**Background**
Makers of LED strip light print solder paste on endless flexible circuit, place the parts, and reflow it in one line. They need a reel-to-reel pick-and-place machine to stand between the printer and the oven. We expect to build 60 a year. It is a mid-priced machine: cost matters, but lost output costs the buyer more.

**Goals**
- Place at least 60,000 parts an hour at best, on strip with one kind of LED.
- Repeat each placement within 0.05 mm.
- Take parts from 8 mm tape to EIA-481, flat or with pockets up to 2 mm deep. Provide at least 90 tape positions, and deliver at least 45 feeders.
- Deal with the spent tape inside the machine.
- One person opens the covers over the heads by hand, and they stay open.

**Constraints**
- Two strips run side by side, 900 mm above the floor, their middles 320 mm apart. Each is 250 mm wide (248 to 252) and 0.1 to 0.4 mm thick, with 12 mm of bare edge on both sides and wet paste between.
- With covers shut: at most 2.3 m along the line, 2.5 m across it and 1.8 m high.
- At most 2,500 kg, and 1 MPa under any foot. Floors are up to 10 mm out of level.
- Single-phase 220 V, at most 2 kW; compressed air at 0.6 MPa; no house vacuum.
- Halls are kept at 20 to 26 °C.
- Guards to ISO 14120. Nobody may reach a dangerous movement while the machine runs, and opening a guard stops it.
- The maker has machining, sheet-metal, welding, coating, printing and assembly shops. Suppliers offer castings, forgings, extrusions, mouldings, stampings, springs, grinding, heat treatment, wire cutting and circuit boards.

**Design reasoning**

**What 60,000 an hour asks**

That is 17 parts a second, so parts must be picked and set in groups. I plan on 2 m/s and 20 m/s² across the line. The pick line lies 395 mm from the middle of the near strip, so one way takes 0.395/2 + 2/20 = 0.30 s. Four nozzle strokes at about 0.05 s and two short dwells add 0.26 s, which makes a cycle of 0.86 s.

One gantry with ten nozzles gives 42,000 an hour, which is too few. One gantry with twenty has to serve the far strip too, 715 mm away. There its cycle is 1.18 s. Taking turns at both strips it averages 71,000, but its head is far heavier, and one fault stops both lanes. Two gantries with ten nozzles each, every one beside its own strip and feeder bank, give about 84,000. I take those.

**Iron under two gantries**

Each gantry weighs an estimated 50 kg, so it pushes with 1,000 N. A welded frame would need stress relief and the same machining, and damps less. The base is therefore one hollow casting in GJL-300, 1430 x 1760 mm, with 15 mm walls. At 60 a year a foam pattern suits it. Its side boxes hold electrics and air, and its end bays hold the waste bins.

Two sand-cast iron bridges arch over the lanes with a 690 mm opening. Rail, magnet and scale seats are milled in one setting.

The aluminium lane bed grows more than the iron: 12 x 10⁻⁶ x 1300 x 6 = 0.09 mm between its dowels. One dowel therefore stands in a slot 2 mm longer than the pin.

**Reaching 2 m/s**

A 20 mm ball screw 1.2 m long whirls near 2,200 rpm, but 2 m/s on a 20 mm lead needs 6,000. Linear motors have no such limit, and both gantries share the same rails and magnets. Two coils give 1,800 N at peak and 840 N continuously. The cycle needs 1,000 N for 0.4 s in 0.86 s, or 680 N rms.

The beam is a cast A356 truss on milled 6061 saddles. Hydraulic shock absorbers end each travel.

**Ten nozzles at the feeders' pitch**

Nozzles and feeders share a 16 mm pitch, so up to ten parts are picked at once. In the same width a 20 mm pitch would give only 41 stations a side, or 82 in all, and widen the head by 36 mm; 16 mm gives 52 a side.

To reach the last station, an end nozzle needs 336 mm of X travel either way; there are 360. Each spindle has its own slim linear motor and hollow turning motor, and a spring lifts it when power fails.

Raised tips stand 50 mm above the strip. In that height a scanning camera passes 20 mm over the strip, with an arm 13 mm thick, which leaves 17 mm for the part. Ejectors on each head make the vacuum.

**Moving a limp strip**

Driven edge rollers would shorten the machine. But a 0.1% difference between the two sides skews the strip by 0.5 mm in every 500 mm, and on endless strip that adds up. A gripper holds both bare edges and pulls 500 mm instead. It makes the machine reach 475 mm beyond its right wall.

Clamp bars then hold the edges, and a platform with 168 holes sucks the strip flat, fed by a small blower. Tables, platform and edge guides are 6061, as yet with a bare finish; they must be hard-anodised, because the strip slides on them.

The puller's coupling slips at 0.2 N m. On a 16 mm lead that is 2π x 0.2/0.016 = 79 N, or about 70 N after losses. That is too near the 75 N that ISO 14120 allows a powered guard, so the coupling must be set to 0.17 N m: 67 N even without losses.

**A feeder 15 mm thick**

The body is 14 mm and its stainless cover 1 mm, which leaves 1 mm between neighbours. With 53 in each machine we need 3,180 bodies a year. Milling each from solid would turn most of the metal into chips, so they are die cast in A380 with draft, and only the working faces and threads are machined.

A tee slides in the bank plate. The nose stops on a rail, its key enters a slot in that rail and holds the feeder upright, and a sprung wedge draws it home. The sprocket has 40 teeth at 4 mm, so one pocket is 9 degrees. It is moulded in metal and ground.

**Chopping the spent tape**

A curved sheet turns the tape down into a cutter, and the pieces fall through hoppers into a bin. The cut is reckoned at 400 N for four tapes. A straight blade would meet all 52 at once: 5,200 N, or a 105 mm cylinder at 0.6 MPa, where about 80 mm of height is free. The moving blade is therefore a shallow vee that shears about two tapes a side at a time, and a 40 mm cylinder gives 750 N. Blades are D2 steel, and bronze gibs set their 0.04 mm gap.

**Covers that open upward**

A welded frame of 40 mm tube carries folded steel covers. Each hood is 5 mm acrylic on a steel frame and opens 66 degrees. There two 220 N gas springs act on a 119 mm lever: 52 N m, against an estimated 45 N m from the hood.

Hoods and bins have coded switches. Opening one calls the drives' quick stop and dumps the air at once; the contactors drop 0.3 s later.

**Bought parts**

Rails, linear motors, scales, ball screws, cylinders, cameras, drives, valves, blower and computer are catalogue units. Their hole patterns set our seats.

**Order of assembly**

1. Fit the feet, then build the lanes on their bed.
2. Set the bridges, then the banks with their cutters.
3. Mount each coil over a bare magnet seat and roll it onto the sections already laid; then lay the rest.
4. Fit each head to its beam and set the beam on its saddles; then fit electrics, air and cables.
5. Fit the lower covers, the cover frame, the upper covers and hoods, then feeders and bins.

**Check against the brief**

- Output: about 84,000 an hour by the sum above, which leaves out the pauses while the strip is pulled on; to be tested. It holds only while each head picks and sets ten parts in one stroke. That takes ten neighbouring feeders in each bank and a strip whose parts fit the 16 mm pitch. As delivered, the rear bank has one feeder and a sheet over its empty stations, so feeders must be moved there first. The two rows of nozzles can't come closer than 155 mm, while the pasted areas of the two strips lie 94 mm apart, so near the machine's middle one gantry has to wait for the other.
- Repeatability of 0.05 mm: to be tested. A head's ten nozzles share one X and Y, so in one stroke each part keeps its play in the pocket. Setting them singly adds 0.9 s and leaves 41,000 an hour. If the play is too large, the parts need centring first.
- Tape: met, with 104 positions, 53 feeders and a pocket groove 2.6 mm deep. The end stations are reached by only two of the ten nozzles. Wider tape has no feeder yet.
- Spent tape: handled inside. The shear gap may open to about 0.1 mm under load; to be tested.
- Hoods: held open by a small margin; to be tested. The pull that opens one by hand must be worked out. If one spring loses its gas, the other's 26 N m lets the hood fall on whoever reaches in, so each hood needs a stay that locks when open and carries it alone.
- Strips: met. Lanes lie at 900 mm and 320 mm apart; guides set from 240 to 260 mm, and the jaws take at most 10 mm of the bare edge.
- Size: met, at 2040 x 2240 x 1628 mm of 2300 x 2500 x 1800.
- Mass: met, at about 2,200 kg of 2,500.
- Floor: met. With the machine rocking on two feet, 12 kN on a 165 mm pad is 0.58 MPa of the 1 MPa allowed. The feet adjust 16 mm down and 25 mm up.
- Supply: rated at 1.5 kW; to be tested. Each gantry alone peaks at 1,000 N x 2 m/s = 2 kW, so the draw must be summed and the drives must buffer the peaks.
- Air: one 6 mm hose feeds all cylinders and twenty ejectors; its loss from 0.6 MPa isn't shown and must be reckoned.
- Hall temperature: the dowel slots take the growth; its effect on placement is to be tested. The aluminium beam also grows 0.08 mm more than the iron between its Y rails; I still have to find what that puts on the carriages.
- Guarding: missed. The extension is open. With the coupling set to 0.17 N m the puller's force stays under 70 N, still to be tested, but the bare ball screw can catch a sleeve, so the extension needs a switched cover of its own, which also closes off the exit wall. A flat hand also fits through the 29 mm gap between hood and feeders and the 32 mm gap over the strips in both side walls, with the moving heads 0.2 to 0.3 m behind. The hood's lip, the entry wall and the new cover's end may leave only 20 mm, which ISO 13857 allows from 120 mm away. No switch notices when feeders are pulled out. Each bank needs a switched bar that holds in its feeders, and blanks in its empty stations; the price is that feeders can't be changed on the run.
- Cost: not costed.

The holding forces of nozzle clip, feeder latch and tape guide, and the stiffness of the hood's jambs, also rest on hand sums and need testing.

I haven't yet put any of these changes into the model that follows. I won't release it before the guarding, the coupling's new setting, the hood stays and the anodising are in and these sums are done.

design.py (build123d, millimetres) builds the pieces and their assembly, and ends with product, the parts list, where each made piece names the folder of its shop programs. Part 1 of 8:

FILE: design.py
"""Reel-to-reel pick-and-place machine: two strip lanes, two linear-motor gantries, twenty nozzles, two feeder banks."""

import math
from collections import defaultdict
from typing import NamedTuple

from build123d import *


# A pair is a span (from, to). Each piece is drawn about the origin of its module. What the machine has at both ends
# is drawn for the front, and turned half round for the rear
RIGHT, LEFT, BACK, FRONT, UP, DOWN = (1, 0, 0), (-1, 0, 0), (0, 1, 0), (0, -1, 0), (0, 0, 1), (0, 0, -1)
BOTH = (-1, 1)
PITCH = {3: 0.5, 4: 0.7, 5: 0.8, 6: 1, 8: 1.25, 10: 1.5, 16: 2, 20: 2.5, 30: 3.5}
CLEARANCE = {3: 3.4, 4: 4.5, 5: 5.5, 6: 6.6, 8: 9, 10: 11, 16: 17.5}
CAP_HEAD = {3: (5.5, 2.5), 4: (7, 3), 5: (8.5, 4), 6: (10, 5), 8: (13, 6), 10: (16, 8), 16: (24, 14)}  # across, key
BUTTON_HEAD = {3: (5.7, 2), 4: (7.6, 2.5), 5: (9.5, 3), 6: (10.5, 4)}


class Screws(NamedTuple):
    """A set of like screws: the heads bear at seats and face out, grip is what they clamp, sink the counterbore's depth."""
    d: int
    length: int
    grip: float
    out: tuple
    seats: list
    sink: float = 0
    head: str = "Cap"


class Dowels(NamedTuple):
    """A set of like pins, which stand deep in the base at places on a joint face."""
    d: int
    length: int
    deep: float
    places: list


class Guide(NamedTuple):
    """Catalogue sizes of a profile rail and its carriage."""
    rail_w: float
    rail_h: float
    waist: float
    screw: int
    sink: float
    high: float
    gap: float
    wide: float
    long: float
    steel: float
    holes: float
    deep: float


def about(half, middle=0):
    return (middle - half, middle + half)


def mid(span):
    return (span[0] + span[1]) / 2


def sided(span, side):
    return (side * span[0], side * span[1])


def inset(span, by):
    return (span[0] + by, span[1] - by)


def row(count, pitch, middle=0):
    return [middle + (k - (count - 1) / 2) * pitch for k in range(count)]


def grid(xs, ys, zs):
    xs, ys, zs = (v if isinstance(v, (list, tuple)) else [v] for v in (xs, ys, zs))
    return [(x, y, z) for x in xs for y in ys for z in zs]


def repeated(screws, offsets):
    return screws._replace(seats=[tuple(Vector(p) + Vector(o)) for o in offsets for p in screws.seats])


def flipped(screws, x=1, y=1):
    return screws._replace(out=(x * screws.out[0], y * screws.out[1], screws.out[2]), seats=[(x * a, y * b, c) for a, b, c in screws.seats])


# ---- Main sizes
BODY_X, BODY_TOP = 740, 1476
BODY_Y = 930  # half the depth
LINE = 900  # height of the strip and of the pick points
SHEET, THIN_SHEET = 2, 1
STATION_PITCH, STATIONS, SPINDLES = 16, 52, 10
PICK_Y = -555

# ---- Base and feet
BASE_X, BASE_Y, BASE_Z = 715, 880, (110, 605)
DECK = BASE_Z[1]
BAY_X, BAY_Y = 443, 515
WALL, DECK_T, FLOOR_T, CAST_R, CAST_FILLET, PAD, DRAFT = 15, 25, 18, 20, 8, 5, 1
ROOM_X, ROOM_Z = (BAY_X + WALL, BASE_X - WALL), (BASE_Z[0] + FLOOR_T, DECK - DECK_T)
WINDOW_Z, DOOR_WINDOW_Y, END_WINDOW_Y, FACE_WINDOW_X = (175, 545), (20, 420), (545, 790), (480, 690)
PEDESTALS_X, PEDESTAL_W, PEDESTAL_Y = (-650, 0, 650), 100, 300
FEET = grid(about(617), about(830), 0)
FOOT_D, FOOT_THREAD, FOOT_NUT_AF, FOOT_NUT_H, FOOT_SOCKET_Z, FOOT_BOSS_TOP = 165, 30, 58, 36, (24, 42), 170
FOOT_SOCKET_D, FOOT_PRESS, FOOT_COLLAR_D, FOOT_COLLAR_H, FOOT_FLATS, ANCHORS, ANCHOR_D = 20, 0.06, 38, 8, 32, grid(about(64), 0, 0), 13
DECK_PAD_Y, FOOT_BOSS_D, COVER_BOSS_D, GEAR_BOSS_D, EYE_BOSS_D = (340, BASE_Y), 80, 30, 24, 50
EYE_BOLTS = Screws(20, 30, 0, UP, grid(about(540), about(260), DECK + 25))  # only while the casting is lifted
DECK_WAY_X, DECK_WAY_Y, CROSS_WAY, CROSS_WAY_D = (470, 570), (40, 190), (445, 480), 80  # ways for hoses and cables
RISER_AT, CORNER_WAY_AT, WAY_D, BANK_WAYS, BANK_WAY_D = (655, 455), (620, 740), 60, grid(about(200), about(380), DECK), 50
BRIDGE_WAYS = [(x, s * y, DECK) for x, y in (RISER_AT, CORNER_WAY_AT) for s in BOTH]

# ---- Bridges and Y axis
BRIDGE_X, BRIDGE_TOP, BRIDGE_WEB, BRIDGE_FLANGE = (505, BODY_X - SHEET), 1000, 16, 25  # bridges and saddles stand clear of a head that has run its shock absorber right in
ARCH_Y, ARCH_TOP = 345, 935
BRIDGE_POCKETS_Y = ((361, 604), (620, 864))
GUIDE_25 = Guide(23, 22, 16.6, 6, 9, 40, 5.5, 48, 84, 58, 35, 8)
GUIDE_15 = Guide(15, 15, 11, 4, 5.3, 28, 4.3, 34, 61.4, 39.4, 26, 5)
RAIL_PITCH, TRACK_PITCH = 120, 120  # drilled to order; the coil's pull lifts a track by less than 0.1 between its screws
TRACK_SECTIONS = 4  # a coil is bolted up over the bare seat, and rolled onto the sections already laid while the others go in
TRACK_W, TRACK_PLATE, TRACK_H, TRACK_HOLES, POLE, MOTOR_H, AIR_GAP, COIL_W, COIL_HOLES = 80, 4.5, 8.2, 72, 12, 40, 0.5, 77, 50
Y_RAIL_X, Y_RAIL_L, Y_MOTOR_X, Y_TRACK_L, Y_COIL_L, Y_SCALE_X = 526, 1680, 600, 408, 244, 656
Y_RAIL_HOLES, Y_TRACKS, Y_TRACK_HOLES, Y_COIL_ROWS = row(14, RAIL_PITCH), row(TRACK_SECTIONS, Y_TRACK_L), row(4, TRACK_PITCH), row(2, 200)
SCALE_W, SCALE_T, READ_GAP = 8, 0.5, 0.8
BUFFER = 15
ABSORBER_THREAD, ABSORBER_L, ABSORBER_STROKE, ABSORBER_REACH, ABSORBER_NUT = (20, 1.5), 73, 15, 25, (27, 6)  # an axis's range ends at the plunger, whose stroke is over-travel
Y_LUG_X, Y_LUG_Y, Y_LUG_H = about(30, Y_MOTOR_X), (855, BASE_Y), 75
Y_SHOULDER_X, SHOULDER_H, SLING_D = about(5, Y_RAIL_X + GUIDE_25.rail_w / 2 + 5), 3, 60
CHAIN_WAY_X, CHAIN_WAY_Y, CHAIN_WAY_R = (677, 727), (-470, -380), 12
BRIDGE_SCREWS = Screws(16, 55, BRIDGE_FLANGE + PAD, UP, [(x, s * y, DECK + BRIDGE_FLANGE + PAD) for x, y in ((560, 420), (660, 660), (560, 810)) for s in BOTH])
BRIDGE_DOWELS = Dowels(12, 30, 14, grid(550, about(720), DECK))
Y_RAIL_SCREWS = Screws(6, 25, 13, UP, grid(Y_RAIL_X, Y_RAIL_HOLES, BRIDGE_TOP + 13))
Y_SECTION_SCREWS = Screws(5, 12, TRACK_PLATE, UP, grid(row(2, TRACK_HOLES, Y_MOTOR_X), Y_TRACK_HOLES, BRIDGE_TOP + TRACK_PLATE), head="Button")
Y_TRACK_SCREWS = repeated(Y_SECTION_SCREWS, grid(0, Y_TRACKS, 0))

# ---- Gantry; its origin lies under the middle of the beam
NOZZLE_Y = 140
GANTRY_Y = PICK_Y - NOZZLE_Y
SEAT = 2  # depth of a milled seat whose flank locates what is screwed into it
SADDLE_X, SADDLE_Y, SADDLE_Z = (498, 668), (-110, 180), (BRIDGE_TOP + MOTOR_H, BRIDGE_TOP + MOTOR_H + 20)
Y_CARRIAGES, Y_READ_Y = about(95, mid(SADDLE_Y)), 90
RAM_X, RAM_Y, RAM_Z, RAM_OFFSET = about(34), (138, 205), (SADDLE_Z[0] + 10, SADDLE_Z[1] + 32), 17  # long enough to keep the two heads' hoses apart
Y_RANGE = (ABSORBER_REACH - Y_LUG_Y[0] - GANTRY_Y - SADDLE_Y[0], -2 * (GANTRY_Y + RAM_Y[1]) - ABSORBER_REACH)
BEAM_X, BEAM_FOOT_X, BEAM_Y, BEAM_Z, BEAM_FOOT_T, BEAM_RIB, BEAM_BAY = 530, 615, 45, (SADDLE_Z[1], 1220), 20, 12, 125
BEAM_MID = mid(BEAM_Z)
BEAM_SEAT_Y, BEAM_FLOOR_Y, BEAM_STOCK, SPOT_FACE = (-BEAM_Y - 6, BEAM_Y), 19, 4, 2
Y_COIL_LEAD, Y_READ_LEAD = (Y_MOTOR_X, -68, SADDLE_Z[0]), (Y_SCALE_X, Y_READ_Y, SADDLE_Z[0])
SADDLE_WAYS = {Y_COIL_LEAD: 16, Y_READ_LEAD: 8}
X_RAILS_Z, X_RAIL_L, X_TRACK_L, X_COIL_L, X_CARRIAGES, X_TRAVEL = about(60, BEAM_MID), 990, 240, 146, about(85), 720
X_RAIL_HOLES, X_TRACKS, X_TRACK_HOLES, X_COIL_ROWS = row(8, RAIL_PITCH), row(TRACK_SECTIONS, X_TRACK_L), row(2, TRACK_PITCH), row(2, 100)
PLATE_X, PLATE_Y, PLATE_Z = 120, (BEAM_Y + GUIDE_15.high, BEAM_Y + GUIDE_15.high + 12), (1058, 1242)
X_TRACK_Y, X_SCALE_Y, X_READ_X = PLATE_Y[0] - MOTOR_H, 38, 60
X_LUG_X, X_LUG_Y, X_LUG_Z = (X_TRAVEL / 2 + PLATE_X + ABSORBER_REACH, BEAM_X - 8), (BEAM_Y, PLATE_Y[1] + 12), about(20, BEAM_MID)
X_SHOULDER_Z, TRACK_BED_X, TRACK_BED_Z, TRACK_BED_R = about(4, X_RAILS_Z[0] - GUIDE_15.rail_w / 2 - 4), about(TRACK_SECTIONS * X_TRACK_L / 2 + 8), about(TRACK_W / 2 + 2, BEAM_MID), 11
CHAIN_IN, CHAIN_OUT, CHAIN_R, CHAIN_LINK, CHAIN_END = (18, 37), (23, 48), 75, 31, 30
CHAIN_H, CHAIN_FLOOR = 2 * CHAIN_R + CHAIN_OUT[0], (CHAIN_OUT[0] - CHAIN_IN[0]) / 2
X_CHAIN_Y, Y_CHAIN_X, Y_CHAIN_LINKS, X_CHAIN_LINKS, BRACKET_T = -12, 702, (2, 18), (6, 6), 3
Y_CHAIN_Y = GANTRY_Y + (Y_CHAIN_LINKS[1] - Y_CHAIN_LINKS[0]) * CHAIN_LINK
Y_CARRIAGE_SCREWS = Screws(6, 20, 13, UP, [p for y in Y_CARRIAGES for p in grid(row(2, GUIDE_25.holes, Y_RAIL_X), row(2, GUIDE_25.holes, y), SADDLE_Z[0] + 13)], 7 + SEAT)
Y_COIL_SCREWS = Screws(5, 20, 14, UP, grid(row(2, COIL_HOLES, Y_MOTOR_X), [mid(SADDLE_Y) + y for y in Y_COIL_ROWS], SADDLE_Z[0] + 14), 6 + SEAT)
Y_READ_SCREWS = Screws(3, 20, 15, UP, grid(Y_SCALE_X, about(9, Y_READ_Y), SADDLE_Z[0] + 15), 5 + SEAT)
BEAM_SCREWS = Screws(8, 35, BEAM_FOOT_T, UP, grid((555, 600), about(28), BEAM_Z[0] + BEAM_FOOT_T), SPOT_FACE)
X_RAIL_SCREWS = Screws(4, 20, 9.7, BACK, grid(X_RAIL_HOLES, BEAM_Y + 9.7, X_RAILS_Z))
X_SECTION_SCREWS = Screws(5, 12, TRACK_PLATE, BACK, grid(X_TRACK_HOLES, X_TRACK_Y + TRACK_PLATE, row(2, TRACK_HOLES, BEAM_MID)), head="Button")
X_TRACK_SCREWS = repeated(X_SECTION_SCREWS, grid(X_TRACKS, 0, 0))
X_CARRIAGE_SCREWS = Screws(4, 12, 7.5, BACK, [p for x in X_CARRIAGES for z in X_RAILS_Z for p in grid(row(2, GUIDE_15.holes, x), PLATE_Y[0] + 7.5, row(2, GUIDE_15.holes, z))], 4.5)
X_COIL_SCREWS = Screws(5, 12, 6, BACK, grid(X_COIL_ROWS, PLATE_Y[0] + 6, row(2, COIL_HOLES, BEAM_MID)), 6)
X_READ_SCREWS = Screws(3, 10, 5, BACK, grid(about(9, X_READ_X), PLATE_Y[0] + 5, BEAM_Z[1] + 9), 7)
X_CHAIN_SCREWS = Screws(4, 10, CHAIN_FLOOR, UP, grid(CHAIN_END / 2, about(14, X_CHAIN_Y), BEAM_Z[1] + CHAIN_FLOOR), head="Button")
Y_CHAIN_SCREWS = Screws(4, 10, CHAIN_FLOOR, UP, grid(about(14, Y_CHAIN_X), Y_CHAIN_Y - CHAIN_END / 2, BRIDGE_TOP + CHAIN_FLOOR), head="Button")
X_BRACKET_SCREWS = Screws(4, 10, BRACKET_T, FRONT, grid(about(12, CHAIN_END / 2), PLATE_Y[0] - BRACKET_T, PLATE_Z[1] - 9), head="Button")
Y_BRACKET_SCREWS = Screws(4, 10, BRACKET_T, UP, grid(645, about(12, -CHAIN_END / 2), SADDLE_Z[1] + BRACKET_T), head="Button")
CONNECTOR_T, CONNECTOR_PLAY = 8, 0.1
CONNECTOR_TOP = CHAIN_H + CONNECTOR_T
CONNECTOR_SCREWS = Screws(4, 10, BRACKET_T, UP, grid(-CHAIN_END / 2, about(14), CONNECTOR_TOP + BRACKET_T), head="Button")  # about the upper run's last pin
BRACKET_W, BRACKET_R, BRACKET_RISE = 40, 4, CONNECTOR_TOP + BRACKET_T / 2
X_CONNECTOR_SCREWS = repeated(flipped(CONNECTOR_SCREWS, -1), grid(0, X_CHAIN_Y, BEAM_Z[1]))
Y_CONNECTOR_SCREWS = CONNECTOR_SCREWS._replace(seats=[(Y_CHAIN_X + across, along, BRIDGE_TOP + z) for along, across, z in CONNECTOR_SCREWS.seats])
X_BRACKET = [(PLATE_Y[0] - BRACKET_T / 2, PLATE_Z[1] - 18), (PLATE_Y[0] - BRACKET_T / 2, BEAM_Z[1] + BRACKET_RISE, BRACKET_R), (X_CHAIN_Y - CHAIN_OUT[1] / 2, BEAM_Z[1] + BRACKET_RISE)]
Y_BRACKET = [(SADDLE_X[1] - 32, SADDLE_Z[1] + BRACKET_T / 2), (SADDLE_X[1] - BRACKET_T / 2, SADDLE_Z[1] + BRACKET_T / 2, BRACKET_R),
             (SADDLE_X[1] - BRACKET_T / 2, BRIDGE_TOP + BRACKET_RISE, BRACKET_R), (Y_CHAIN_X + CHAIN_OUT[1] / 2, BRIDGE_TOP + BRACKET_RISE)]
Y_ABSORBERS, X_ABSORBERS = grid(Y_MOTOR_X, about(Y_LUG_Y[0]), mid(SADDLE_Z)), grid(about(X_LUG_X[0]), mid(PLATE_Y), BEAM_MID)
RAM_ABSORBER = (RAM_OFFSET, RAM_Y[1], RAM_Z[1] - 17)
RAM_SCREWS = Screws(8, 35, 20, UP, grid(-RAM_OFFSET - 2, (149, 168), RAM_Z[1] - 10), 10)

# ---- Head, about the gantry's origin
SPINDLES_X = row(SPINDLES, STATION_PITCH)
HEAD_X, HEAD_Y, HEAD_Z, HEAD_SEAT_Z = 118, (PLATE_Y[1] - SEAT, PLATE_Y[1] + 10), (960, 1380), (PLATE_Z[0] - 1, PLATE_Z[1])
HEAD_CHEEK_X, HEAD_CHEEK_H, Z_CASE_W = (SPINDLES * STATION_PITCH / 2 + 0.5, SPINDLES * STATION_PITCH / 2 + 8), 16, 15.6
Z_CASE_Y, Z_CASE_Z, Z_SLIDER_Z, Z_TRAVEL = (HEAD_Y[1], 120), (1025, 1170), (1085, 1145), 52
CARRIER_W, CARRIER_Y, CARRIER_Z, CARRIER_TOP, CARRIER_LIP, Z_SLIDER_W = 15, (126, 131), (1014, 1024), 1150, 1.5, 12
NOZZLE_TIP, NOZZLE_L, SHANK_D, SHANK_L, GROOVE_D, GROOVE_Z, STEP_D, SOCKET_D = LINE + 50, 23, 7, 7, 5.5, 4, 10, 7.15
SPINDLE_D, SPINDLE_L, TURN_D, TURN_L, TURN_NOSE, TURN_NOSE_L, TURN_SHAFT, TURN_JOURNAL = 8, 35, 14, 36, 10, 6, 4, 5
NOSE_PITCH, SHAFT_PITCH, SHAFT_THREAD_L, VACUUM_BORE, TIP_BORE, TIP_BORE_L = 0.75, 0.5, 8, 2, 0.8, 6
SHAFT_SHOULDER = NOZZLE_TIP + NOZZLE_L + SPINDLE_L - CARRIER_Z[1]
FINGER_L, FINGER_SLIT, RIM_D, BEAD_D, FLANK_ANGLE, FINGER_PRELOAD = 26, (2.5, 3), 9, 6.3, 30, 0.15  # the fingers are drawn free; a nozzle pulls off with 10 N
GROOVE_FLANK = (GROOVE_Z + 0.2, GROOVE_Z + 0.2 + (SHANK_D - GROOVE_D) / 2 / math.tan(math.radians(FLANK_ANGLE)))
SEAL_BORE, SEAL_CORD, SEAL_SEAT_D, SEAL_SEAT_DEPTH, SPINDLE_FLATS, SHAFT_FLATS, FLATS_L = 2.3, 1, 4.2, 0.8, 7, 4, 4
SPRING_Y, SPRING_Z, PEG_D, PEG_L, PEG_NECK, PEG_GROOVE = 135, (1143, 1207), 3, 7, 2.4, 0.8
SPRING_WIRE, SPRING_D = 0.55, 7
MANIFOLD_X, MANIFOLD_Y, MANIFOLD_Z, PORT_Z, PORT_OFFSET = 98, (HEAD_Y[1], CARRIER_Y[1]), (1180, 1215), 1190, 6
PORTS_X, PORT_Y, PORT_D, NIPPLE_BORE = row(SPINDLES, STATION_PITCH, PORT_OFFSET), 125, 3, 1.5
VALVE_INLET, VALVE_LEAD = (96, 124, 1245), (85, 104, 1245)
MARK_X, CAMERA_W, MARK_Z = 103.5, 29, (998, 1028)
SCAN_Y, SCAN_Z, SCAN_TRAVEL, SCAN_SLIDER_L, SCANNER_Z = (HEAD_Y[0] - 20, HEAD_Y[0]), (962, 994), 192, 36, (LINE + 20, 956)
SCAN_PARK = -SCAN_TRAVEL / 2
HEAD_SCREWS = Screws(6, 20, 10, BACK, grid(about(106), HEAD_Y[1], about(28, BEAM_MID)))
Z_CASE_SCREWS = Screws(4, 12, 5.5, FRONT, grid(0, HEAD_Y[1] - 5.5, inset(Z_CASE_Z, 15)), 6.5)
Z_MOTOR_SCREWS = repeated(Z_CASE_SCREWS, grid(SPINDLES_X, 0, 0))
CARRIER_SCREWS = Screws(3, 10, 5, BACK, grid(0, CARRIER_Y[1], (1095, 1125)))
MANIFOLD_SCREWS = Screws(4, 20, 14, BACK, grid(about(90), HEAD_Y[1] + 14, PORT_Z), 22)
VALVE_SCREWS = Screws(4, 12, 6, UP, grid(about(90), mid(MANIFOLD_Y), MANIFOLD_Z[1] + 6))
MARK_SCREWS = Screws(3, 10, 6, FRONT, grid(0, HEAD_Y[1] - 6, about(8, mid(MARK_Z))), 4 + SEAT)
SCAN_STAGE_SCREWS = Screws(4, 20, 12, FRONT, grid(about(70), HEAD_Y[0] - 12, 985), 8)
SCANNER_SCREWS = Screws(3, 20, 15, DOWN, grid(about(7, SCAN_PARK), mid(SCAN_Y), SCANNER_Z[1] - 15), 21)
HEAD_WAYS, HEAD_WAY_D, LEAD_OFFSET = grid(about(84), HEAD_Y[0], 1010), 9, -5
BOARD_X, BOARD_Y, BOARD_Z, BOARD_T, BOARD_BOSS_D = about(116), HEAD_Y[1] + 5, (1278, 1378), 1.6, 7
BOARD_SCREWS = Screws(3, 8, BOARD_T, BACK, grid(inset(BOARD_X, 5), BOARD_Y + BOARD_T, (BOARD_Z[0] + 19, BOARD_Z[1] - 5)), head="Button")
BOARD_RESTS = grid(row(3, 80, 11), BOARD_Y, inset(BOARD_Z, 5))
LIFT_PLUG_Z, TURN_PLUG_Z = BOARD_Z[0] + 7, BOARD_Z[0] + 80
PLUGS = {  # x, z on the head board
    "left camera": (-107, LIFT_PLUG_Z), "scanner": (SPINDLES_X[0] - STATION_PITCH + LEAD_OFFSET, LIFT_PLUG_Z), "part camera": (82, LIFT_PLUG_Z), "valves": (94.5, LIFT_PLUG_Z),
    "right camera": (107, LIFT_PLUG_Z), "data": (104, BOARD_Z[0] + 32), "power": (104, BOARD_Z[0] + 80)}

# ---- Lanes; a lane's origin lies under its middle line
LANES_Y, LANE_HALF = about(160), 154
STRIP_W, STRIP_RANGE, STRIP_PLAY = 250, 10, 0.4  # the guides set to any width from 240 to 260
BED_X, BED_Y, BED_Z = (-725, 1140), LANES_Y[1] + LANE_HALF, (790, 800)
BED = BED_Z[1]
BED_END_HOLES, BED_END_HOLE_D = grid(BED_X[1] - 15, [y for lane in LANES_Y for y in about(75, lane)], BED), 6.6
SIDE_RAIL_X, SIDE_RAIL_T, SIDE_RAIL_Z, NOSE_L, NOSE_H = (-825, 1215), 12, (872, LINE + 1), 30, 16
LANE_IN = LANE_HALF - SIDE_RAIL_T
TABLE_Z, TABLE_END, EXIT_HALF, PLATFORM_X, PLATFORM_HALF = (LINE - 8, LINE), SIDE_RAIL_X[1] - NOSE_L, 112, 358, 130
BULKHEADS_X, BULKHEAD_T = (-710, -PLATFORM_X, PLATFORM_X, 1088), 30
EDGE_GUIDE_L, EDGE_GUIDE_W, EDGE_GUIDE_T, FENCE_W, FENCE_FLARE = 86, 35, 3, 8, (15, 3)
EDGE_GUIDES_X = (-430, TABLE_END - EDGE_GUIDE_L / 2)
FINGER_GAP = 25  # left where the gripper runs up to an edge, ISO 13854
PLENUM_X, PLENUM_Z, SUCTION_PITCH = 338, (TABLE_Z[0] - 16, TABLE_Z[0]), 30
SUCTION_HOLES, SUCTION_D, CHANNEL_DEPTH, TABLE_LEAD_IN = grid(row(21, SUCTION_PITCH), row(8, SUCTION_PITCH), LINE), 1.5, 6, 3
SUCTION_PORT, G_HALF, G_ONE = (-110, 0, PLENUM_Z[0]), (20.955, 1.814), (33.249, 2.309)  # pipe threads G1/2 and G1
BED_WINDOWS_X, HOSE_SLOT_X, HOSE_SLOT_Y = (-490, -280, SUCTION_PORT[0], 120), (450, 570), (112, 134)
SENSORS, SENSOR_THREAD, SENSOR_NOSE, SENSOR_TAIL, SENSOR_WAY_D, SUCTION_VALVE_L = [(-570, 0, TABLE_Z[0]), (395, 60, TABLE_Z[0])], (12, 1), 6, 45, 24, 80
GUSSET_T = 10
GUSSET = [(610, BED_Z[0]), (878, BED_Z[0]), (855, 760), (700, 718), (610, 718)]
GUSSET_WINDOW = [(725, 784, 6), (846, 784, 9), (846, 766, 9), (725, 733, 6)]
PULL_RAILS_Y, PULL_RAIL_X, PULL_RAIL_L, PULL_TRAVEL, PULLER_X, PULLER_HALF, PULLER_TOP = about(85), 751, 560, 500, 831, 25, 848
PULL_RAIL_HOLES = row(4, 160)
PULL_RANGE = about(PULL_TRAVEL / 2, PULL_RAIL_X - PULLER_X)
PULL_BUFFERS = grid(about((PULL_TRAVEL + GUIDE_15.long + BUFFER) / 2, PULL_RAIL_X), PULL_RAILS_Y[0] - 12, BED)
SCREW_D, SCREW_LEAD, SCREW_X, SCREW_Z = 16, 16, (430, 1058), BED + 25  # long enough to leave a finger's gap between the puller and the free support
NUT_D, NUT_L, NUT_FLANGE_D, NUT_FLANGE_T, NUT_FLATS, NUT_PCD = 32, 38, 53, 10, 38, 42
FIXED_SUPPORT_X, FREE_SUPPORT_X = (SCREW_X[0] - 30, SCREW_X[0] - 5), (SCREW_X[1] - 6, SCREW_X[1] + 14)
SERVO_X, COUPLING_X, COUPLING_L = PLATFORM_X - BULKHEAD_T / 2, 347, 42
CYLINDER_W, CYLINDER_H, CYLINDER_BORE, CYLINDER_STROKE, ROD_TOP = 40, 26, 25, 5, 34.5
CYLINDER_PORTS = grid(14, CYLINDER_W / 2 + 10, (7, 19))  # mouths of the elbows
JAW_LIFT, JAW_T, JAW_Y, ANVIL_Y, YOKE_Y, YOKE_W, YOKE_T, CLAMPS_X = 3, 4, (116, 141), (114, PLATFORM_HALF), (131, 141), 20, 8, about(200)
JAW_Z = (LINE + JAW_LIFT, LINE + JAW_LIFT + JAW_T)
CLAMP_YOKE_T, KEY_HOLE_AT, KEY_HOLE_D, SERVO_SPIGOT = 16, (COUPLING_X + 4 - PLATFORM_X, 8, TABLE_Z[0]), 8, 30
BED_SCREWS = Screws(8, 25, 10, UP, grid(PEDESTALS_X, about(205), BED))
BED_DOWELS = Dowels(8, 20, 10, grid(PEDESTALS_X[::2], 0, BED_Z[0]))
GUSSET_SCREWS = Screws(8, 25, GUSSET_T, FRONT, grid(about(22, PEDESTALS_X[2]), -PEDESTAL_Y - GUSSET_T, 750))
BULKHEAD_SCREWS = Screws(6, 25, 16, UP, grid(0, about(65), BED + 16), 76)
SIDE_RAIL_SCREWS = Screws(6, 16, 5.5, FRONT, grid(0, -LANE_IN - 5.5, 882), 6.5)
TABLE_SCREWS = Screws(4, 12, 3.5, UP, grid(0, about(95), TABLE_Z[0] + 3.5), 4.5)
TABLE_SCREW_X = 8  # either side of a bulkhead's middle
EDGE_GUIDE_SCREWS = Screws(4, 10, EDGE_GUIDE_T, UP, grid(about(28), SIDE_RAIL_T / 2 - LANE_HALF, SIDE_RAIL_Z[1] + EDGE_GUIDE_T), head="Button")
SPARE_GUIDE_TAPS = EDGE_GUIDE_SCREWS._replace(seats=grid(about(10, 1080), *EDGE_GUIDE_SCREWS.seats[0][1:]))
PULL_RAIL_SCREWS = Screws(4, 16, 9.7, UP, grid([PULL_RAIL_X + x for x in PULL_RAIL_HOLES], PULL_RAILS_Y, BED + 9.7))
PULLER_SCREWS = Screws(4, 12, 7.5, UP, [p for y in PULL_RAILS_Y for p in grid(row(2, GUIDE_15.holes, PULLER_X), row(2, GUIDE_15.holes, y), BED + GUIDE_15.high + 7.5)], 12.5)
NUT_SCREWS = Screws(4, 16, NUT_FLANGE_T, LEFT, grid(PULLER_X - PULLER_HALF - NUT_FLANGE_T, about(NUT_PCD / 2 * math.cos(math.radians(30))), about(NUT_PCD / 4, SCREW_Z)))
FIXED_SUPPORT_SCREWS = Screws(6, 35, 26, UP, grid(mid(FIXED_SUPPORT_X), about(23), BED + 26), 9)
FREE_SUPPORT_SCREWS = Screws(6, 35, 26, UP, grid(mid(FREE_SUPPORT_X), about(23), BED + 26), 9)
SERVO_SCREWS = Screws(4, 12, 5, LEFT, [(SERVO_X - 5, s * 23 / math.sqrt(2), SCREW_Z + s * 23 / math.sqrt(2)) for s in BOTH])
CYLINDER_SCREWS = Screws(4, 20, 14, UP, [(s * 14, s * 14, 14) for s in BOTH], 12)
ROD_SCREWS = Screws(5, 12, 3, UP, grid(0, 0, ROD_TOP + 3), 5)
CLAMP_BAR_SCREWS = Screws(4, 10, JAW_T, UP, grid(CLAMPS_X, mid(YOKE_Y), JAW_Z[1]), head="Button")
YOKE_SCREWS = ROD_SCREWS._replace(sink=CLAMP_YOKE_T - ROD_SCREWS.grip)
YOKE_TAPS = CLAMP_BAR_SCREWS._replace(seats=grid(0, about(mid(YOKE_Y)), JAW_Z[1] - BED))

# ---- Feeder bank, tape cutter and waste
STATIONS_X = row(STATIONS, STATION_PITCH)
REAR_STATION_X = STATIONS_X[STATIONS // 2]  # the rear bank is set up for a strip with one kind of LED
SOLE_X, SOLE_Y, SOLE_Z, TAPE_SLOT_Y, TAPE_HALF = 468, (-910, -520), (DECK, 649), (-578, -545), 415
BANK_X, BANK_Y, BANK_Z = 450, (-900, SOLE_Y[1]), (762, 787)
POST_T, MID_POST_T, MID_POST_Y = 24, 18, (BANK_Y[0], -740)
POSTS_X = about(BANK_X - POST_T / 2)
KEY_W, KEY_H, KEY_HEAD_W, KEY_LIP = 5, 5.8, 8, 2.8  # the tee slots
LATCH_Y, LATCH_GROOVE, LATCH_BARB, STOP_RAIL_T, STOP_RAIL_TOP = (-886, -878), 2, 1.8, 15, 876
BUS_X, BUS_Y, BUS_Z, BUS_PLUG_X, CONTACTS_Z = BANK_X - 2, BANK_Y[1] + 4, (801, 835), 435, row(5, 4, 820)
BUS_FACE = BUS_Y - BOARD_T
BUS_SCREWS = Screws(3, 8, BOARD_T, FRONT, grid(row(3, BUS_PLUG_X - 15), BUS_FACE, BUS_Z[0] + 4.5), head="Button")
FILLER_X, FILLER = (420, 478), [(-880, 794), (-880, 885), (-860, 885), (-860, 925)]
BLANK_Z = (BANK_Z[0], 912)  # closes the rear bank's empty stations
BLANK_SCREWS = Screws(5, 10, SHEET, FRONT, grid(about(300), BANK_Y[0] - SHEET, 771), head="Button")
CROSS_X, CROSS_Z, CROSS_BACK, APRON_T = 437, (525, 666), -750, 3
CROSS_HOLES, CROSS_HOLE_D = grid([s * x for s in BOTH for pair in (55, 380) for x in about(25, pair)], -830, CROSS_Z[1]), 4
TAPE_GUARD = [(-730, BANK_Z[0] - 1), (-700, BANK_Z[0] - 1), (-700, 701), (-620, 701), (TAPE_SLOT_Y[0], SOLE_Z[1] + 3)]  # its last flange is the front of the funnel over the cutter
GUARD_EAR_X, GUARD_EAR_Y, GUARD_EAR_H = BANK_X - POST_T - 1.5, (-648, -628), 16
CHUTE = [(SOLE_Y[1] + 1, 612), (SOLE_Y[1] + 1, 665), (-470, 735), (-470, 869), (-385, 869)]
DEFLECTOR_Y, DEFLECTOR_Z, DEFLECTOR_R = CHUTE[2][0] - (SHEET + THIN_SHEET) / 2, LINE + 4, 35
DEFLECTOR = [(-538, DEFLECTOR_Z), (DEFLECTOR_Y, DEFLECTOR_Z, DEFLECTOR_R), (DEFLECTOR_Y, 755), (TAPE_SLOT_Y[1] - 1, SOLE_Z[1] + 2)]
REJECT_X, REJECT_Y, REJECT_H = about(90, -250), (-460, -392), 22
BLADE_X, BLADE_T, FIXED_BLADE_Y, MOVING_BLADE_Y, CUT_STROKE = 422, 6, (-552, SOLE_Y[1]), (-680, -600), 50
BLADE_RAKE, BLADE_ANGLE, BLADE_LAND, SHEAR_GAP, FIXED_BLADE_X = 14, 45, 0.3, 0.04, TAPE_HALF - 1
MOVING_BLADE_Z = (DECK - 2 * BLADE_T - SHEAR_GAP, DECK - BLADE_T - SHEAR_GAP)
GIB_X, GIB_Y, GIB_L, GIB_H, GIB_PLAY, GIB_SIDE_PLAY = (TAPE_HALF, 440), -605, 160, 20, 0.04, 0.2
GIB_SLOT_X, GIB_SLOT_Z = (GIB_X[0], BLADE_X + GIB_SIDE_PLAY), inset(MOVING_BLADE_Z, -GIB_PLAY / 2)
BACK_GIBS_X, BACK_GIB_W, BACK_GIB_H, BACK_GIB_Y, BACK_GIB_JAW_Y = row(4, 166), 18, 40, (-728, TAPE_SLOT_Y[0] - 1), (MOVING_BLADE_Y[0] - 4, MOVING_BLADE_Y[1] - 10)
CUTTER_X, CUTTER_Y, CUTTER_Z, PUSHER_Y = 60, (-781, -681), (DECK - 54, DECK), (-676, -660)
CUTTER_PORTS, CUTTER_WAY, SOLE_POCKET_TOP = grid(-16, about(26, -735), CUTTER_Z[0] - 8), (-719, DECK - 75), SOLE_Z[1] - 10
PUSHER_TOP, DRIVE_PIN_D, DRIVE_PIN_H = MOVING_BLADE_Z[0] - 1, 8, 8  # the blade floats on two pins, so that only its gibs set its height
HOPPERS_X, HOPPER_MOUTH, HOPPER_Z, HOPPER_SLOPE, HOPPER_Y, HOPPER_TAB, HOPPER_TOP = about(221), 146, (415, 512), 36, -610, 22, 545
HOPPER_TAB_SPAN = (48, 80)  # up the sloping side
CUTTER_GUARD_X, CUTTER_GUARD_TOP = BAY_X - 3, DECK - APRON_T - SHEET / 2
CUTTER_GUARD = [(-907, CUTTER_GUARD_TOP), (-877, CUTTER_GUARD_TOP), (-877, 523), (HOPPER_Y - SHEET / 2, 523), (HOPPER_Y - SHEET / 2, 498)]
BIN_X, BIN_FACE_Y, BIN_Z, BIN_BOX_Z, LEDGE_Z = 440, -650, (105, 440), (122, 408), 160
SWITCH_T, SWITCH_W, SWITCH_L, SWITCH_GAP = 13, 24, 60, 3  # an interlock's switch and magnet face each other edge to edge, across air
SWITCH_SCREWS = Screws(5, 20, SWITCH_T, LEFT, grid(-SWITCH_T, 0, about(20)))  # about the middle of the switch's back
BIN_SWITCH_AT, BIN_WAY_AT, BIN_WAY_D = (BAY_X, BIN_FACE_Y + SHEET + 1.5 * SWITCH_W + SWITCH_GAP, 250), (BAY_X, -565, 305), 30
SOLE_SCREWS = Screws(8, 50, 35, UP, grid(about(457), (-850, -770, -560), DECK + 35), 9)
SOLE_DOWELS, SOLE_SLOT_H, SOLE_RELIEF_D = Dowels(8, 60, 16, grid(about(457), -700, DECK)), 12, 11
POST_SCREWS = Screws(8, 140, 123, UP, grid(POSTS_X, (-830, -620), SOLE_Z[1] + 123) + grid(0, mid(MID_POST_Y), SOLE_Z[1] + 123), 15)
STOP_RAIL_SCREWS = Screws(6, 25, STOP_RAIL_T, BACK, grid(row(3, 384), BANK_Y[1] + STOP_RAIL_T, 772))
CROSS_SCREWS = Screws(5, 8, SHEET, FRONT, grid((-324, -143, 143, 324), -BODY_Y, 538), head="Button")
APRON_SCREWS = Screws(5, 12, APRON_T, DOWN, grid(about(300), -895, DECK - APRON_T), head="Button")
TAPE_GUARD_SCREWS = Screws(5, 10, SHEET, DOWN, grid(about(300), -718, BANK_Z[0] - SHEET), head="Button")
CHUTE_SCREWS = Screws(5, 10, SHEET, BACK, grid(about(250), SOLE_Y[1] + SHEET, 630), head="Button")
FIXED_BLADE_SCREWS = Screws(5, 12, BLADE_T, DOWN, grid(row(3, 380), -530, DECK - BLADE_T), head="Button")
DRIVE_PINS = Screws(6, 10, 0, UP, grid(about(22), mid(PUSHER_Y), PUSHER_TOP))
BLADE_EYES = Screws(DRIVE_PIN_D, 0, BLADE_T, UP, [(x, y, MOVING_BLADE_Z[1]) for x, y, _ in DRIVE_PINS.seats])
BACK_GIB_SCREWS = Screws(6, 45, 33, DOWN, grid(0, inset((BACK_GIB_Y[0], BACK_GIB_JAW_Y[0]), 10), DECK - 33), BACK_GIB_H - 33)
GIB_SCREWS = Screws(6, 25, 13, DOWN, grid(mid((BLADE_X, GIB_X[1])), about(50), DECK - 13), GIB_H - 13)
GUARD_TOP_SCREWS = Screws(5, 12, SHEET + APRON_T, DOWN, grid(about(200), -895, DECK - APRON_T - SHEET), head="Button")
GUARD_FOOT_SCREW = Screws(5, 10, SHEET, FRONT, grid(0, HOPPER_Y - SHEET, 508), head="Button")
CUTTER_SCREWS = Screws(8, 50, 38, DOWN, [(s * 28, mid(CUTTER_Y) + s * 30, DECK - 38) for s in BOTH], 16)
HOPPER_SCREWS = Screws(5, 10, SHEET, FRONT, grid(about(194), -BAY_Y - SHEET, 459), head="Button")
LEDGE_SCREWS = Screws(5, 10, SHEET, FRONT, grid(about(300), -BAY_Y - SHEET, LEDGE_Z - 12), head="Button")

# ---- Feeder; its origin lies under the middle of its tape, and it is open toward -x
FEEDER_X, FEEDER_TAIL, FEEDER_BACK_Y, NOSE_R, GRIP_W, GRIP_T, GRIP_Y, GRIP_TOP = about(7), -1120, (-900, -800), 18, 10, 4.5, (-1080, -965), 927
KEYPAD_FOOT, KEYPAD_SLOPE, KEYPAD_L, KEYPAD_DEPTH = 876, 16, 36, 0.6
KEYPAD_X, KEYPAD_Y, KEYS_Y, KEY_SIZE, KEY_RISE = about(4.5), inset((0, KEYPAD_L), 5), about(5.5, KEYPAD_L / 2), (6, 8), 0.5
BROW_Y, BROW_Z = FEEDER_TAIL + KEYPAD_L * math.cos(math.radians(KEYPAD_SLOPE)), KEYPAD_FOOT + KEYPAD_L * math.sin(math.radians(KEYPAD_SLOPE))
TAIL_WINDOWS, TAIL_HOLE_Z = [(7, (812, 865)), (7, (802, 807)), (8.4, (791, 797))], 870  # width, span
KEYPAD_LEAD = (0, mid((FEEDER_TAIL, BROW_Y)), mid((KEYPAD_FOOT, BROW_Z)) - KEYPAD_DEPTH)
RIB, WEB_X, DIE_R, DIE_DRAFT, CORE_DRAFT, DIE_STOCK = 3, 4, 1.5, 2, 3, 0.4
TAPE_W, TRACK_WIDTH, TRACK_DEPTH, TAPE_PITCH, TAPE_EDGE, SPROCKET_TEETH, SPROCKET_T = 8, 8.4, 1, 4, 1.75, 40, 1  # EIA-481 tape
POCKET_X, POCKET_Z = about(2.2, 1.2), (LINE - TRACK_DEPTH - 2.6, LINE - TRACK_DEPTH)  # the groove for the pockets of embossed EIA-481 tape
SPROCKET_R, SPROCKET_TOOTH = SPROCKET_TEETH * TAPE_PITCH / (2 * math.pi), [(-0.2, -0.6), (1.5, -0.3), (1.5, 0.3), (-0.2, 0.6)]
WHEEL_X, WHEEL_L, WHEEL_BORE, WHEEL_FLAT, WHEEL_PLAY, SPROCKET_HUB_D = TAPE_EDGE + (SPROCKET_T - TAPE_W) / 2, 4.5, 5, 2, 0.04, 10
SPROCKET_AT = (WHEEL_X, PICK_Y, LINE - TRACK_DEPTH - SPROCKET_R)
RAMP_AT, RAMP_ANGLE, RAMP_R, TAPE_WAY, FILM_WALL_Y = (-1010, 794), 30, 60, 8, -885  # the tape's way up
FEEDER_RAIL_Y, FEEDER_RAIL_Z, KEY_PLAY = (-790, BANK_Y[1]), (BANK_Z[1] - KEY_H + 0.5, BANK_Z[1] - KEY_LIP - 0.2), 0.1
TONGUE_Y, TONGUE_Z, TONGUE_T, TONGUE_GAP, TRIGGER_T, TRIGGER_H = (-921, -803), BANK_Z[1] + 2, 3, 4, 4, 5
LATCH_WEDGE, LATCH_PRELOAD = 30, 0.7  # the tongue is drawn free: the groove's edge holds it up by this much, and its 8 N on the wedge draw the nose home
DATUM_TOP, DATUM_STOCK, NOSE_RELIEF = BUS_Z[0] - 2, 0.6, 0.5  # only the nose's milled foot meets the stop rail
NOSE_KEY_Y, NOSE_KEY_Z, NOSE_KEY_W = (BANK_Y[1] - NOSE_RELIEF, BANK_Y[1] + 12), (STOP_RAIL_TOP - 10, STOP_RAIL_TOP), KEY_W - 0.06
NOSE_KEY_X, NOSE_SLOT_Z = (FEEDER_X[1] - NOSE_KEY_W, FEEDER_X[1]), (NOSE_KEY_Z[0] - 1, STOP_RAIL_TOP)
GEAR_MOTOR_X, MOTOR_CORNER, MOTOR_SEAT_PLAY, PILOT_D, PILOT_L, EAR_W, EAR_REACH, EAR_T = (-1.5, WEB_X + 1), 4, 0.3, 10, 1.8, 8, 6, 1.5
MOTOR_BAY_Y, MOTOR_BAY_Z = (-625, BANK_Y[1] - RIB), (852, 894)
ROLLER_D, ROLLER_SQUEEZE, PEEL_BORE, PINCH_ROLLER_L, PINCH_STUD_D, ROLLER_WALL = 18, 0.3, WHEEL_BORE - 0.2, 5, WHEEL_BORE - 0.2, 2
NIP_Y, NIP_Z = -930, 870  # of the film rollers, under the slot in the roof
PEEL_AT, PINCH_AT = grid(WHEEL_X, about((ROLLER_D - ROLLER_SQUEEZE) / 2, NIP_Y), NIP_Z)
INDEX_MOTOR_SIDE, PEEL_MOTOR_SIDE = ((PICK_Y - 55, PICK_Y + 20), about(18, SPROCKET_AT[2])), ((PEEL_AT[1] - 40, PEEL_AT[1] + 10), about(10, PEEL_AT[2]))
PAD_X = WEB_X - 0.5  # top of the low bosses
FEEDER_BOARD_Y, FEEDER_BOARD_Z, FEEDER_BOARD_FACE = (-620, -525), (793, 846), PAD_X - BOARD_T
FEEDER_PLUGS = {"index": (-590, 841), "peel": (-614, 822), "keys": (-614, 811)}  # y, z
CONTACT_Y, FEEDER_LEAD_X, FEEDER_LEAD_D = (FEEDER_BOARD_Y[1] - 7, FEEDER_BOARD_Y[1] - 1), FEEDER_X[0] + 1.2, 1.4
TAIL_LEADS_Y, TAIL_LEADS_Z = (-996, -990), about(1, FEEDER_PLUGS["peel"][1] - 1)  # the keypad's and the peel motor's leads
COVER_T, LIP_Y, LIP_GAP, SUNK_HEAD_D, SUNK_HOLE_D = 1, (-665, -640), 1, 5, 3.2
GUIDE_W, GUIDE_T, GUIDE_R, GUIDE_FREE, SHOE_Y = TRACK_WIDTH - 0.2, 0.5, 3, 11, about(13, PICK_Y)  # bent so many degrees further than it sits, the tape guide presses with 2 N
GUIDE_Z = (LINE - TRACK_DEPTH + GUIDE_T / 2, LINE + LIP_GAP + COVER_T + GUIDE_T / 2)
PICK_WINDOW_Y, TOOTH_SLOT_Y, SHOE_WEB_X, SHOE_WEB_Y = about(2.2, PICK_Y), about(9.5, PICK_Y), (-6, 0), about(11.5, PICK_Y)
COVER_SCREWS = Screws(3, 5, COVER_T, LEFT, [(FEEDER_X[0] - COVER_T, y, z) for y, z in ((-1060, 802), (-801.5, 845), (-626.5, 840))], head="Countersunk")  # flush, which leaves 1 between feeders
FEEDER_BOARD_SCREWS = Screws(3, 5, BOARD_T, LEFT, [(FEEDER_BOARD_FACE, y, z) for y, z in zip(inset(FEEDER_BOARD_Y, 5), inset(FEEDER_BOARD_Z, 5))], head="Flat")
GEAR_MOTOR_SCREWS = Screws(3, 5, EAR_T, LEFT, [(GEAR_MOTOR_X[0], y[0] - EAR_REACH, mid(z)) for y, z in (INDEX_MOTOR_SIDE, PEEL_MOTOR_SIDE)], head="Flat")

# ---- Lower covers and doors
LOWER_X, LOWER_Y, LOWER_Z, LOWER_RETURN = (BAY_X - SHEET, 733), -925, (105, 604), 55
DOOR_Y, DOOR_Z, LOCK_Y = 448, (108, 596), 55
PAN_X, AIR_PAN_Z, AIR_PAN_DEPTH, PC_PAN_Z, PC_PAN_DEPTH = (470, 708), (386, 506), 25, (404, 524), 40
AIR_PORTS = grid((-659, -516), LOWER_Y + AIR_PAN_DEPTH, 452)
PC_PAN_Y = LOWER_Y + PC_PAN_DEPTH
FAN_AT, RESTART_AT, USB_AT, GRILLE_AT = (586, PC_PAN_Y, 477), (508, PC_PAN_Y, 475), (664, PC_PAN_Y, 475), (568, LOWER_Y, 273)
FAN_W, FAN_T, FAN_HOLES, GRILLE_RINGS, GRILLE_SLOT = 80, 25, 71.5, row(6, 6.5, 23.5), 3.5
ISOLATOR_AT, GLAND_AT, AIR_INLET_AT = (-586, LOWER_Y, 460), (-586, LOWER_Y, 230), (586, LOWER_Y, 460)
HINGE_W, HINGE_T, KNUCKLE_R, HINGE_HOLE_Y = 30, 1.5, 3, 22
DOOR_HINGE_HOLES = {side: row(3, 190, 10 * side) for side in BOTH}  # staggered, so that the heads pass each other as the door folds back
KEY_NOTCH_W, KEY_NOTCH_TO = 3.2, 13  # of a 22 mm panel hole to IEC 60947-5-1
STUD_D, STUD_L, STUD_FLANGE, EARTH_NUT = 5, 12, 1, (8, 5)
COVER_STUD_AT, DOOR_STUD_AT = (LOWER_X[1] - SHEET, -580, 320), (-KNUCKLE_R - SHEET, -55, 0)
DOOR_SCREWS = Screws(4, 8, HINGE_T, RIGHT, grid(HINGE_T - KNUCKLE_R, -HINGE_HOLE_Y, DOOR_HINGE_HOLES[-1]), head="Button")
LOWER_SCREWS = Screws(5, 10, SHEET, RIGHT, grid(LOWER_X[1], (-835, -505), (150, 565)), head="Button")
FAN_SCREWS = Screws(4, 10, SHEET, FRONT, grid(row(2, FAN_HOLES, FAN_AT[0]), PC_PAN_Y, row(2, FAN_HOLES, FAN_AT[2])), head="Button")
USB_SCREWS = Screws(3, 8, SHEET, FRONT, grid(about(15, USB_AT[0]), PC_PAN_Y, USB_AT[2]), head="Button")

# ---- Cover frame and upper covers
CORNER_X, UPPER_FOOT, TOP_R = (478, BODY_X), 600, 45
JAMB_W, JAMB_H, JAMB_T, JAMB_LUG_L, JAMB_LUG_W = 75, 75, 3, 45, 28  # the head and its lines pass 19 under the jamb
ROOF_Y = 400
TUBE, TUBE_WALL, TUBE_R, FRAME_POST_Y, FRAME_FOOT_T = 40, 3, 4, 855, 8
FRAME_X, FRAME_Z = BODY_X - SHEET - TUBE / 2, BODY_TOP - SHEET - TUBE / 2
FRAME_POST_Z, FRAME_RAIL_Y, FRAME_BEAM_X, FRAME_BEAM_Y = (BRIDGE_TOP + FRAME_FOOT_T, FRAME_Z - TUBE / 2), about(FRAME_POST_Y + TUBE / 2), about(FRAME_X - TUBE / 2), TUBE / 2 - ROOF_Y
LANE_WINDOW_Y, LANE_WINDOW_Z = BED_Y + 8, (BED_Z[0] - 4, JAW_Z[1] + FINGER_GAP)
LAMPS, LAMP_D, LAMP_H, LAMP_RISE = grid(585, about(845), BODY_TOP), 55, 82, 70
LAMP_THREAD, LAMP_PITCH, LAMP_STUD, LAMP_SOCKET, RISER_D, RISER_BORE = 16, 1.5, 12, 16, 30, 8
FRAME_SCREWS = Screws(8, 25, FRAME_FOOT_T, UP, [(FRAME_X - 32, -FRAME_POST_Y, BRIDGE_TOP + FRAME_FOOT_T), (FRAME_X, 32 - FRAME_POST_Y, BRIDGE_TOP + FRAME_FOOT_T)])
CHEEK_SCREWS = Screws(5, 10, SHEET, RIGHT, grid(BODY_X, (-800, -440), (DECK + 13, FRAME_Z)), head="Button")
SIDE_PANEL_SCREWS = Screws(5, 10, SHEET, RIGHT, grid(BODY_X, about(370), (DECK + 13, FRAME_Z)), head="Button")
JAMB_SCREWS = Screws(5, 10, JAMB_T, FRONT, grid(about(10, CORNER_X[0] - 25), -ROOF_Y - JAMB_T, FRAME_Z), head="Button")

# ---- Hood
HOOD_X, PANE_T, PANE_FOOT, HOOD_RIB_X, HOOD_RIB_W = 475, 5, 1060, (469, 473), 40
HOOD_AXIS = (-ROOF_Y - 2, BODY_TOP + KNUCKLE_R)  # y, z
HOOD_BACK, HOOD_RAIL_W, HOOD_RAIL_T = HOOD_AXIS[0] - 2, 40, 6
HOOD_RAIL_AT = (HOOD_BACK - 2 - HOOD_RAIL_W / 2, BODY_TOP - PANE_T - HOOD_RAIL_T / 2)
GUARD_Y, GUARD_Z, GUARD_LIP, GUARD_LIP_ANGLE = PANE_T - BODY_Y, (927, 1125), 30, 20
SLOT_L, SLOT_W, SLOTS_X, SLOTS_Z = 50, 5, row(15, 61), row(8, 10, 971)
TRIM_Z, TRIM_WAIST, TRIM_T, TRIM_RAMP = (1013, 1057), 1027, 3, (339, 383)
TRIM_WINDOW = [(458, 1042), (408, 1042), (387, 1027), (437, 1027)]
CAPS, CAP_D, CAP_T = grid(about(431), -BODY_Y, 1102), 30, 5
CAP_STUDS = Screws(5, 10, PANE_T, FRONT, CAPS)
HANDLE_X, HANDLE_Y, HANDLE_Z, HANDLE_R, HANDLE_POST_D = 305, (-975, -960), (1028, 1055), 2, 20
STRUT_X, STRUT_FIXED, STRUT_MOVING, STRUT_L, STRUT_STROKE, STRUT_EYE = 459, (-510, 1412), (-800, 1451), 435, 150, 19.6
STRUT_SHUT = math.dist(STRUT_FIXED, STRUT_MOVING)  # the gas springs carry most of the shut hood's weight, and hold it open
HOOD_OPEN, HEEL_Y, HEEL_Z = 66, -355, (1405, 1427)  # the ribs' heels end the opening
BOSS_D, HOOD_STOP_Z, SLEEVE_D = 16, 1090, 22
RIB_BACK = GUARD_Y + SHEET + HOOD_RIB_W
HOOD_SWITCH_AT = (HOOD_RIB_X[0], RIB_BACK + SWITCH_GAP + SWITCH_W / 2, 1200)  # on two bosses of the jamb
HOOD_STOP_Y = RIB_BACK + SLEEVE_D / 2
HEEL_STOP = tuple(Vector(0, *HOOD_AXIS) + (Vector(0, HEEL_Y - 12, HEEL_Z[0] - BOSS_D / 2) - Vector(0, *HOOD_AXIS)).rotate(Axis.X, -HOOD_OPEN))[1:]
HINGE_HOLES = row(3, 400)
STRUT_SCREW = Screws(5, 5, 0, LEFT, [(HOOD_RIB_X[0], *STRUT_MOVING)])
ROOF_HINGE_SCREWS = Screws(5, 12, HINGE_T + SHEET, UP, grid(HINGE_HOLES, HOOD_AXIS[0] + HINGE_HOLE_Y, BODY_TOP + HINGE_T), head="Button")
HOOD_HINGE_SCREWS = Screws(5, 12, HINGE_T + PANE_T, UP, grid(HINGE_HOLES, HOOD_AXIS[0] - HINGE_HOLE_Y, BODY_TOP + HINGE_T), head="Button")
HANDLE_SCREWS = Screws(6, 45, GUARD_Y + SHEET - HANDLE_Y[1], BACK, grid(about(200), GUARD_Y + SHEET, mid(HANDLE_Z)))

# ---- Console
MONITOR_X, MONITOR_Y, MONITOR_Z, BEZEL = (480, 770), (-1020, -985), (1325, 1542), 13
MONITOR_ARM_X, MONITOR_ARM_Z, VESA = about(55, 620), (1318, 1485), 75
SCREEN_Y, SCREEN_EDGE = about(1, MONITOR_Y[0] + 2), BEZEL - 3
MONITOR_HOLE_AT, CABLE_HOLE_D = (mid(MONITOR_ARM_X), -BODY_Y, 1400), 24
CONSOLE_Y, CONSOLE_Z, CONSOLE_BROW = -975, (1101, 1315), 1299
PANEL_X, PANEL_Z = (486, 734), (1125, 1291)
PANEL_FACE = CONSOLE_Y - SHEET
BUTTONS, STOP_AT, BUTTON_HOLE = grid(row(3, 52, 586), PANEL_FACE, row(2, 63, mid(PANEL_Z))), (691, PANEL_FACE, mid(PANEL_Z)), 22.3
REAR_STOP_AT = (-mid(CORNER_X), -BODY_Y, STOP_AT[2])
SHELF_X, SHELF_FRONT, SHELF_Z, SHELF_WEB_Z, SHELF_WEB, CABLE_HOLE_AT = (484, 744), -1120, (935, 1076), (950, 1045), 50, (607, -BODY_Y, 960)
PANEL_SCREWS = Screws(4, 8, SHEET, FRONT, grid(row(3, 114, mid(PANEL_X)), PANEL_FACE, about(72, mid(PANEL_Z))), head="Button")
SHELF_SCREWS = Screws(4, 10, SHEET, FRONT, grid((498, 720), -BODY_Y - SHEET, (945, 973, 1014, 1042)), head="Button")
ARM_SCREWS = Screws(5, 10, SHEET, BACK, grid(about(35, mid(MONITOR_ARM_X)), SHEET - BODY_Y, 1365), head="Button")
VESA_SCREWS = Screws(4, 10, BRACKET_T, BACK, grid(row(2, VESA, mid(MONITOR_X)), MONITOR_Y[1] + BRACKET_T, row(2, VESA, mid(MONITOR_Z))), head="Button")
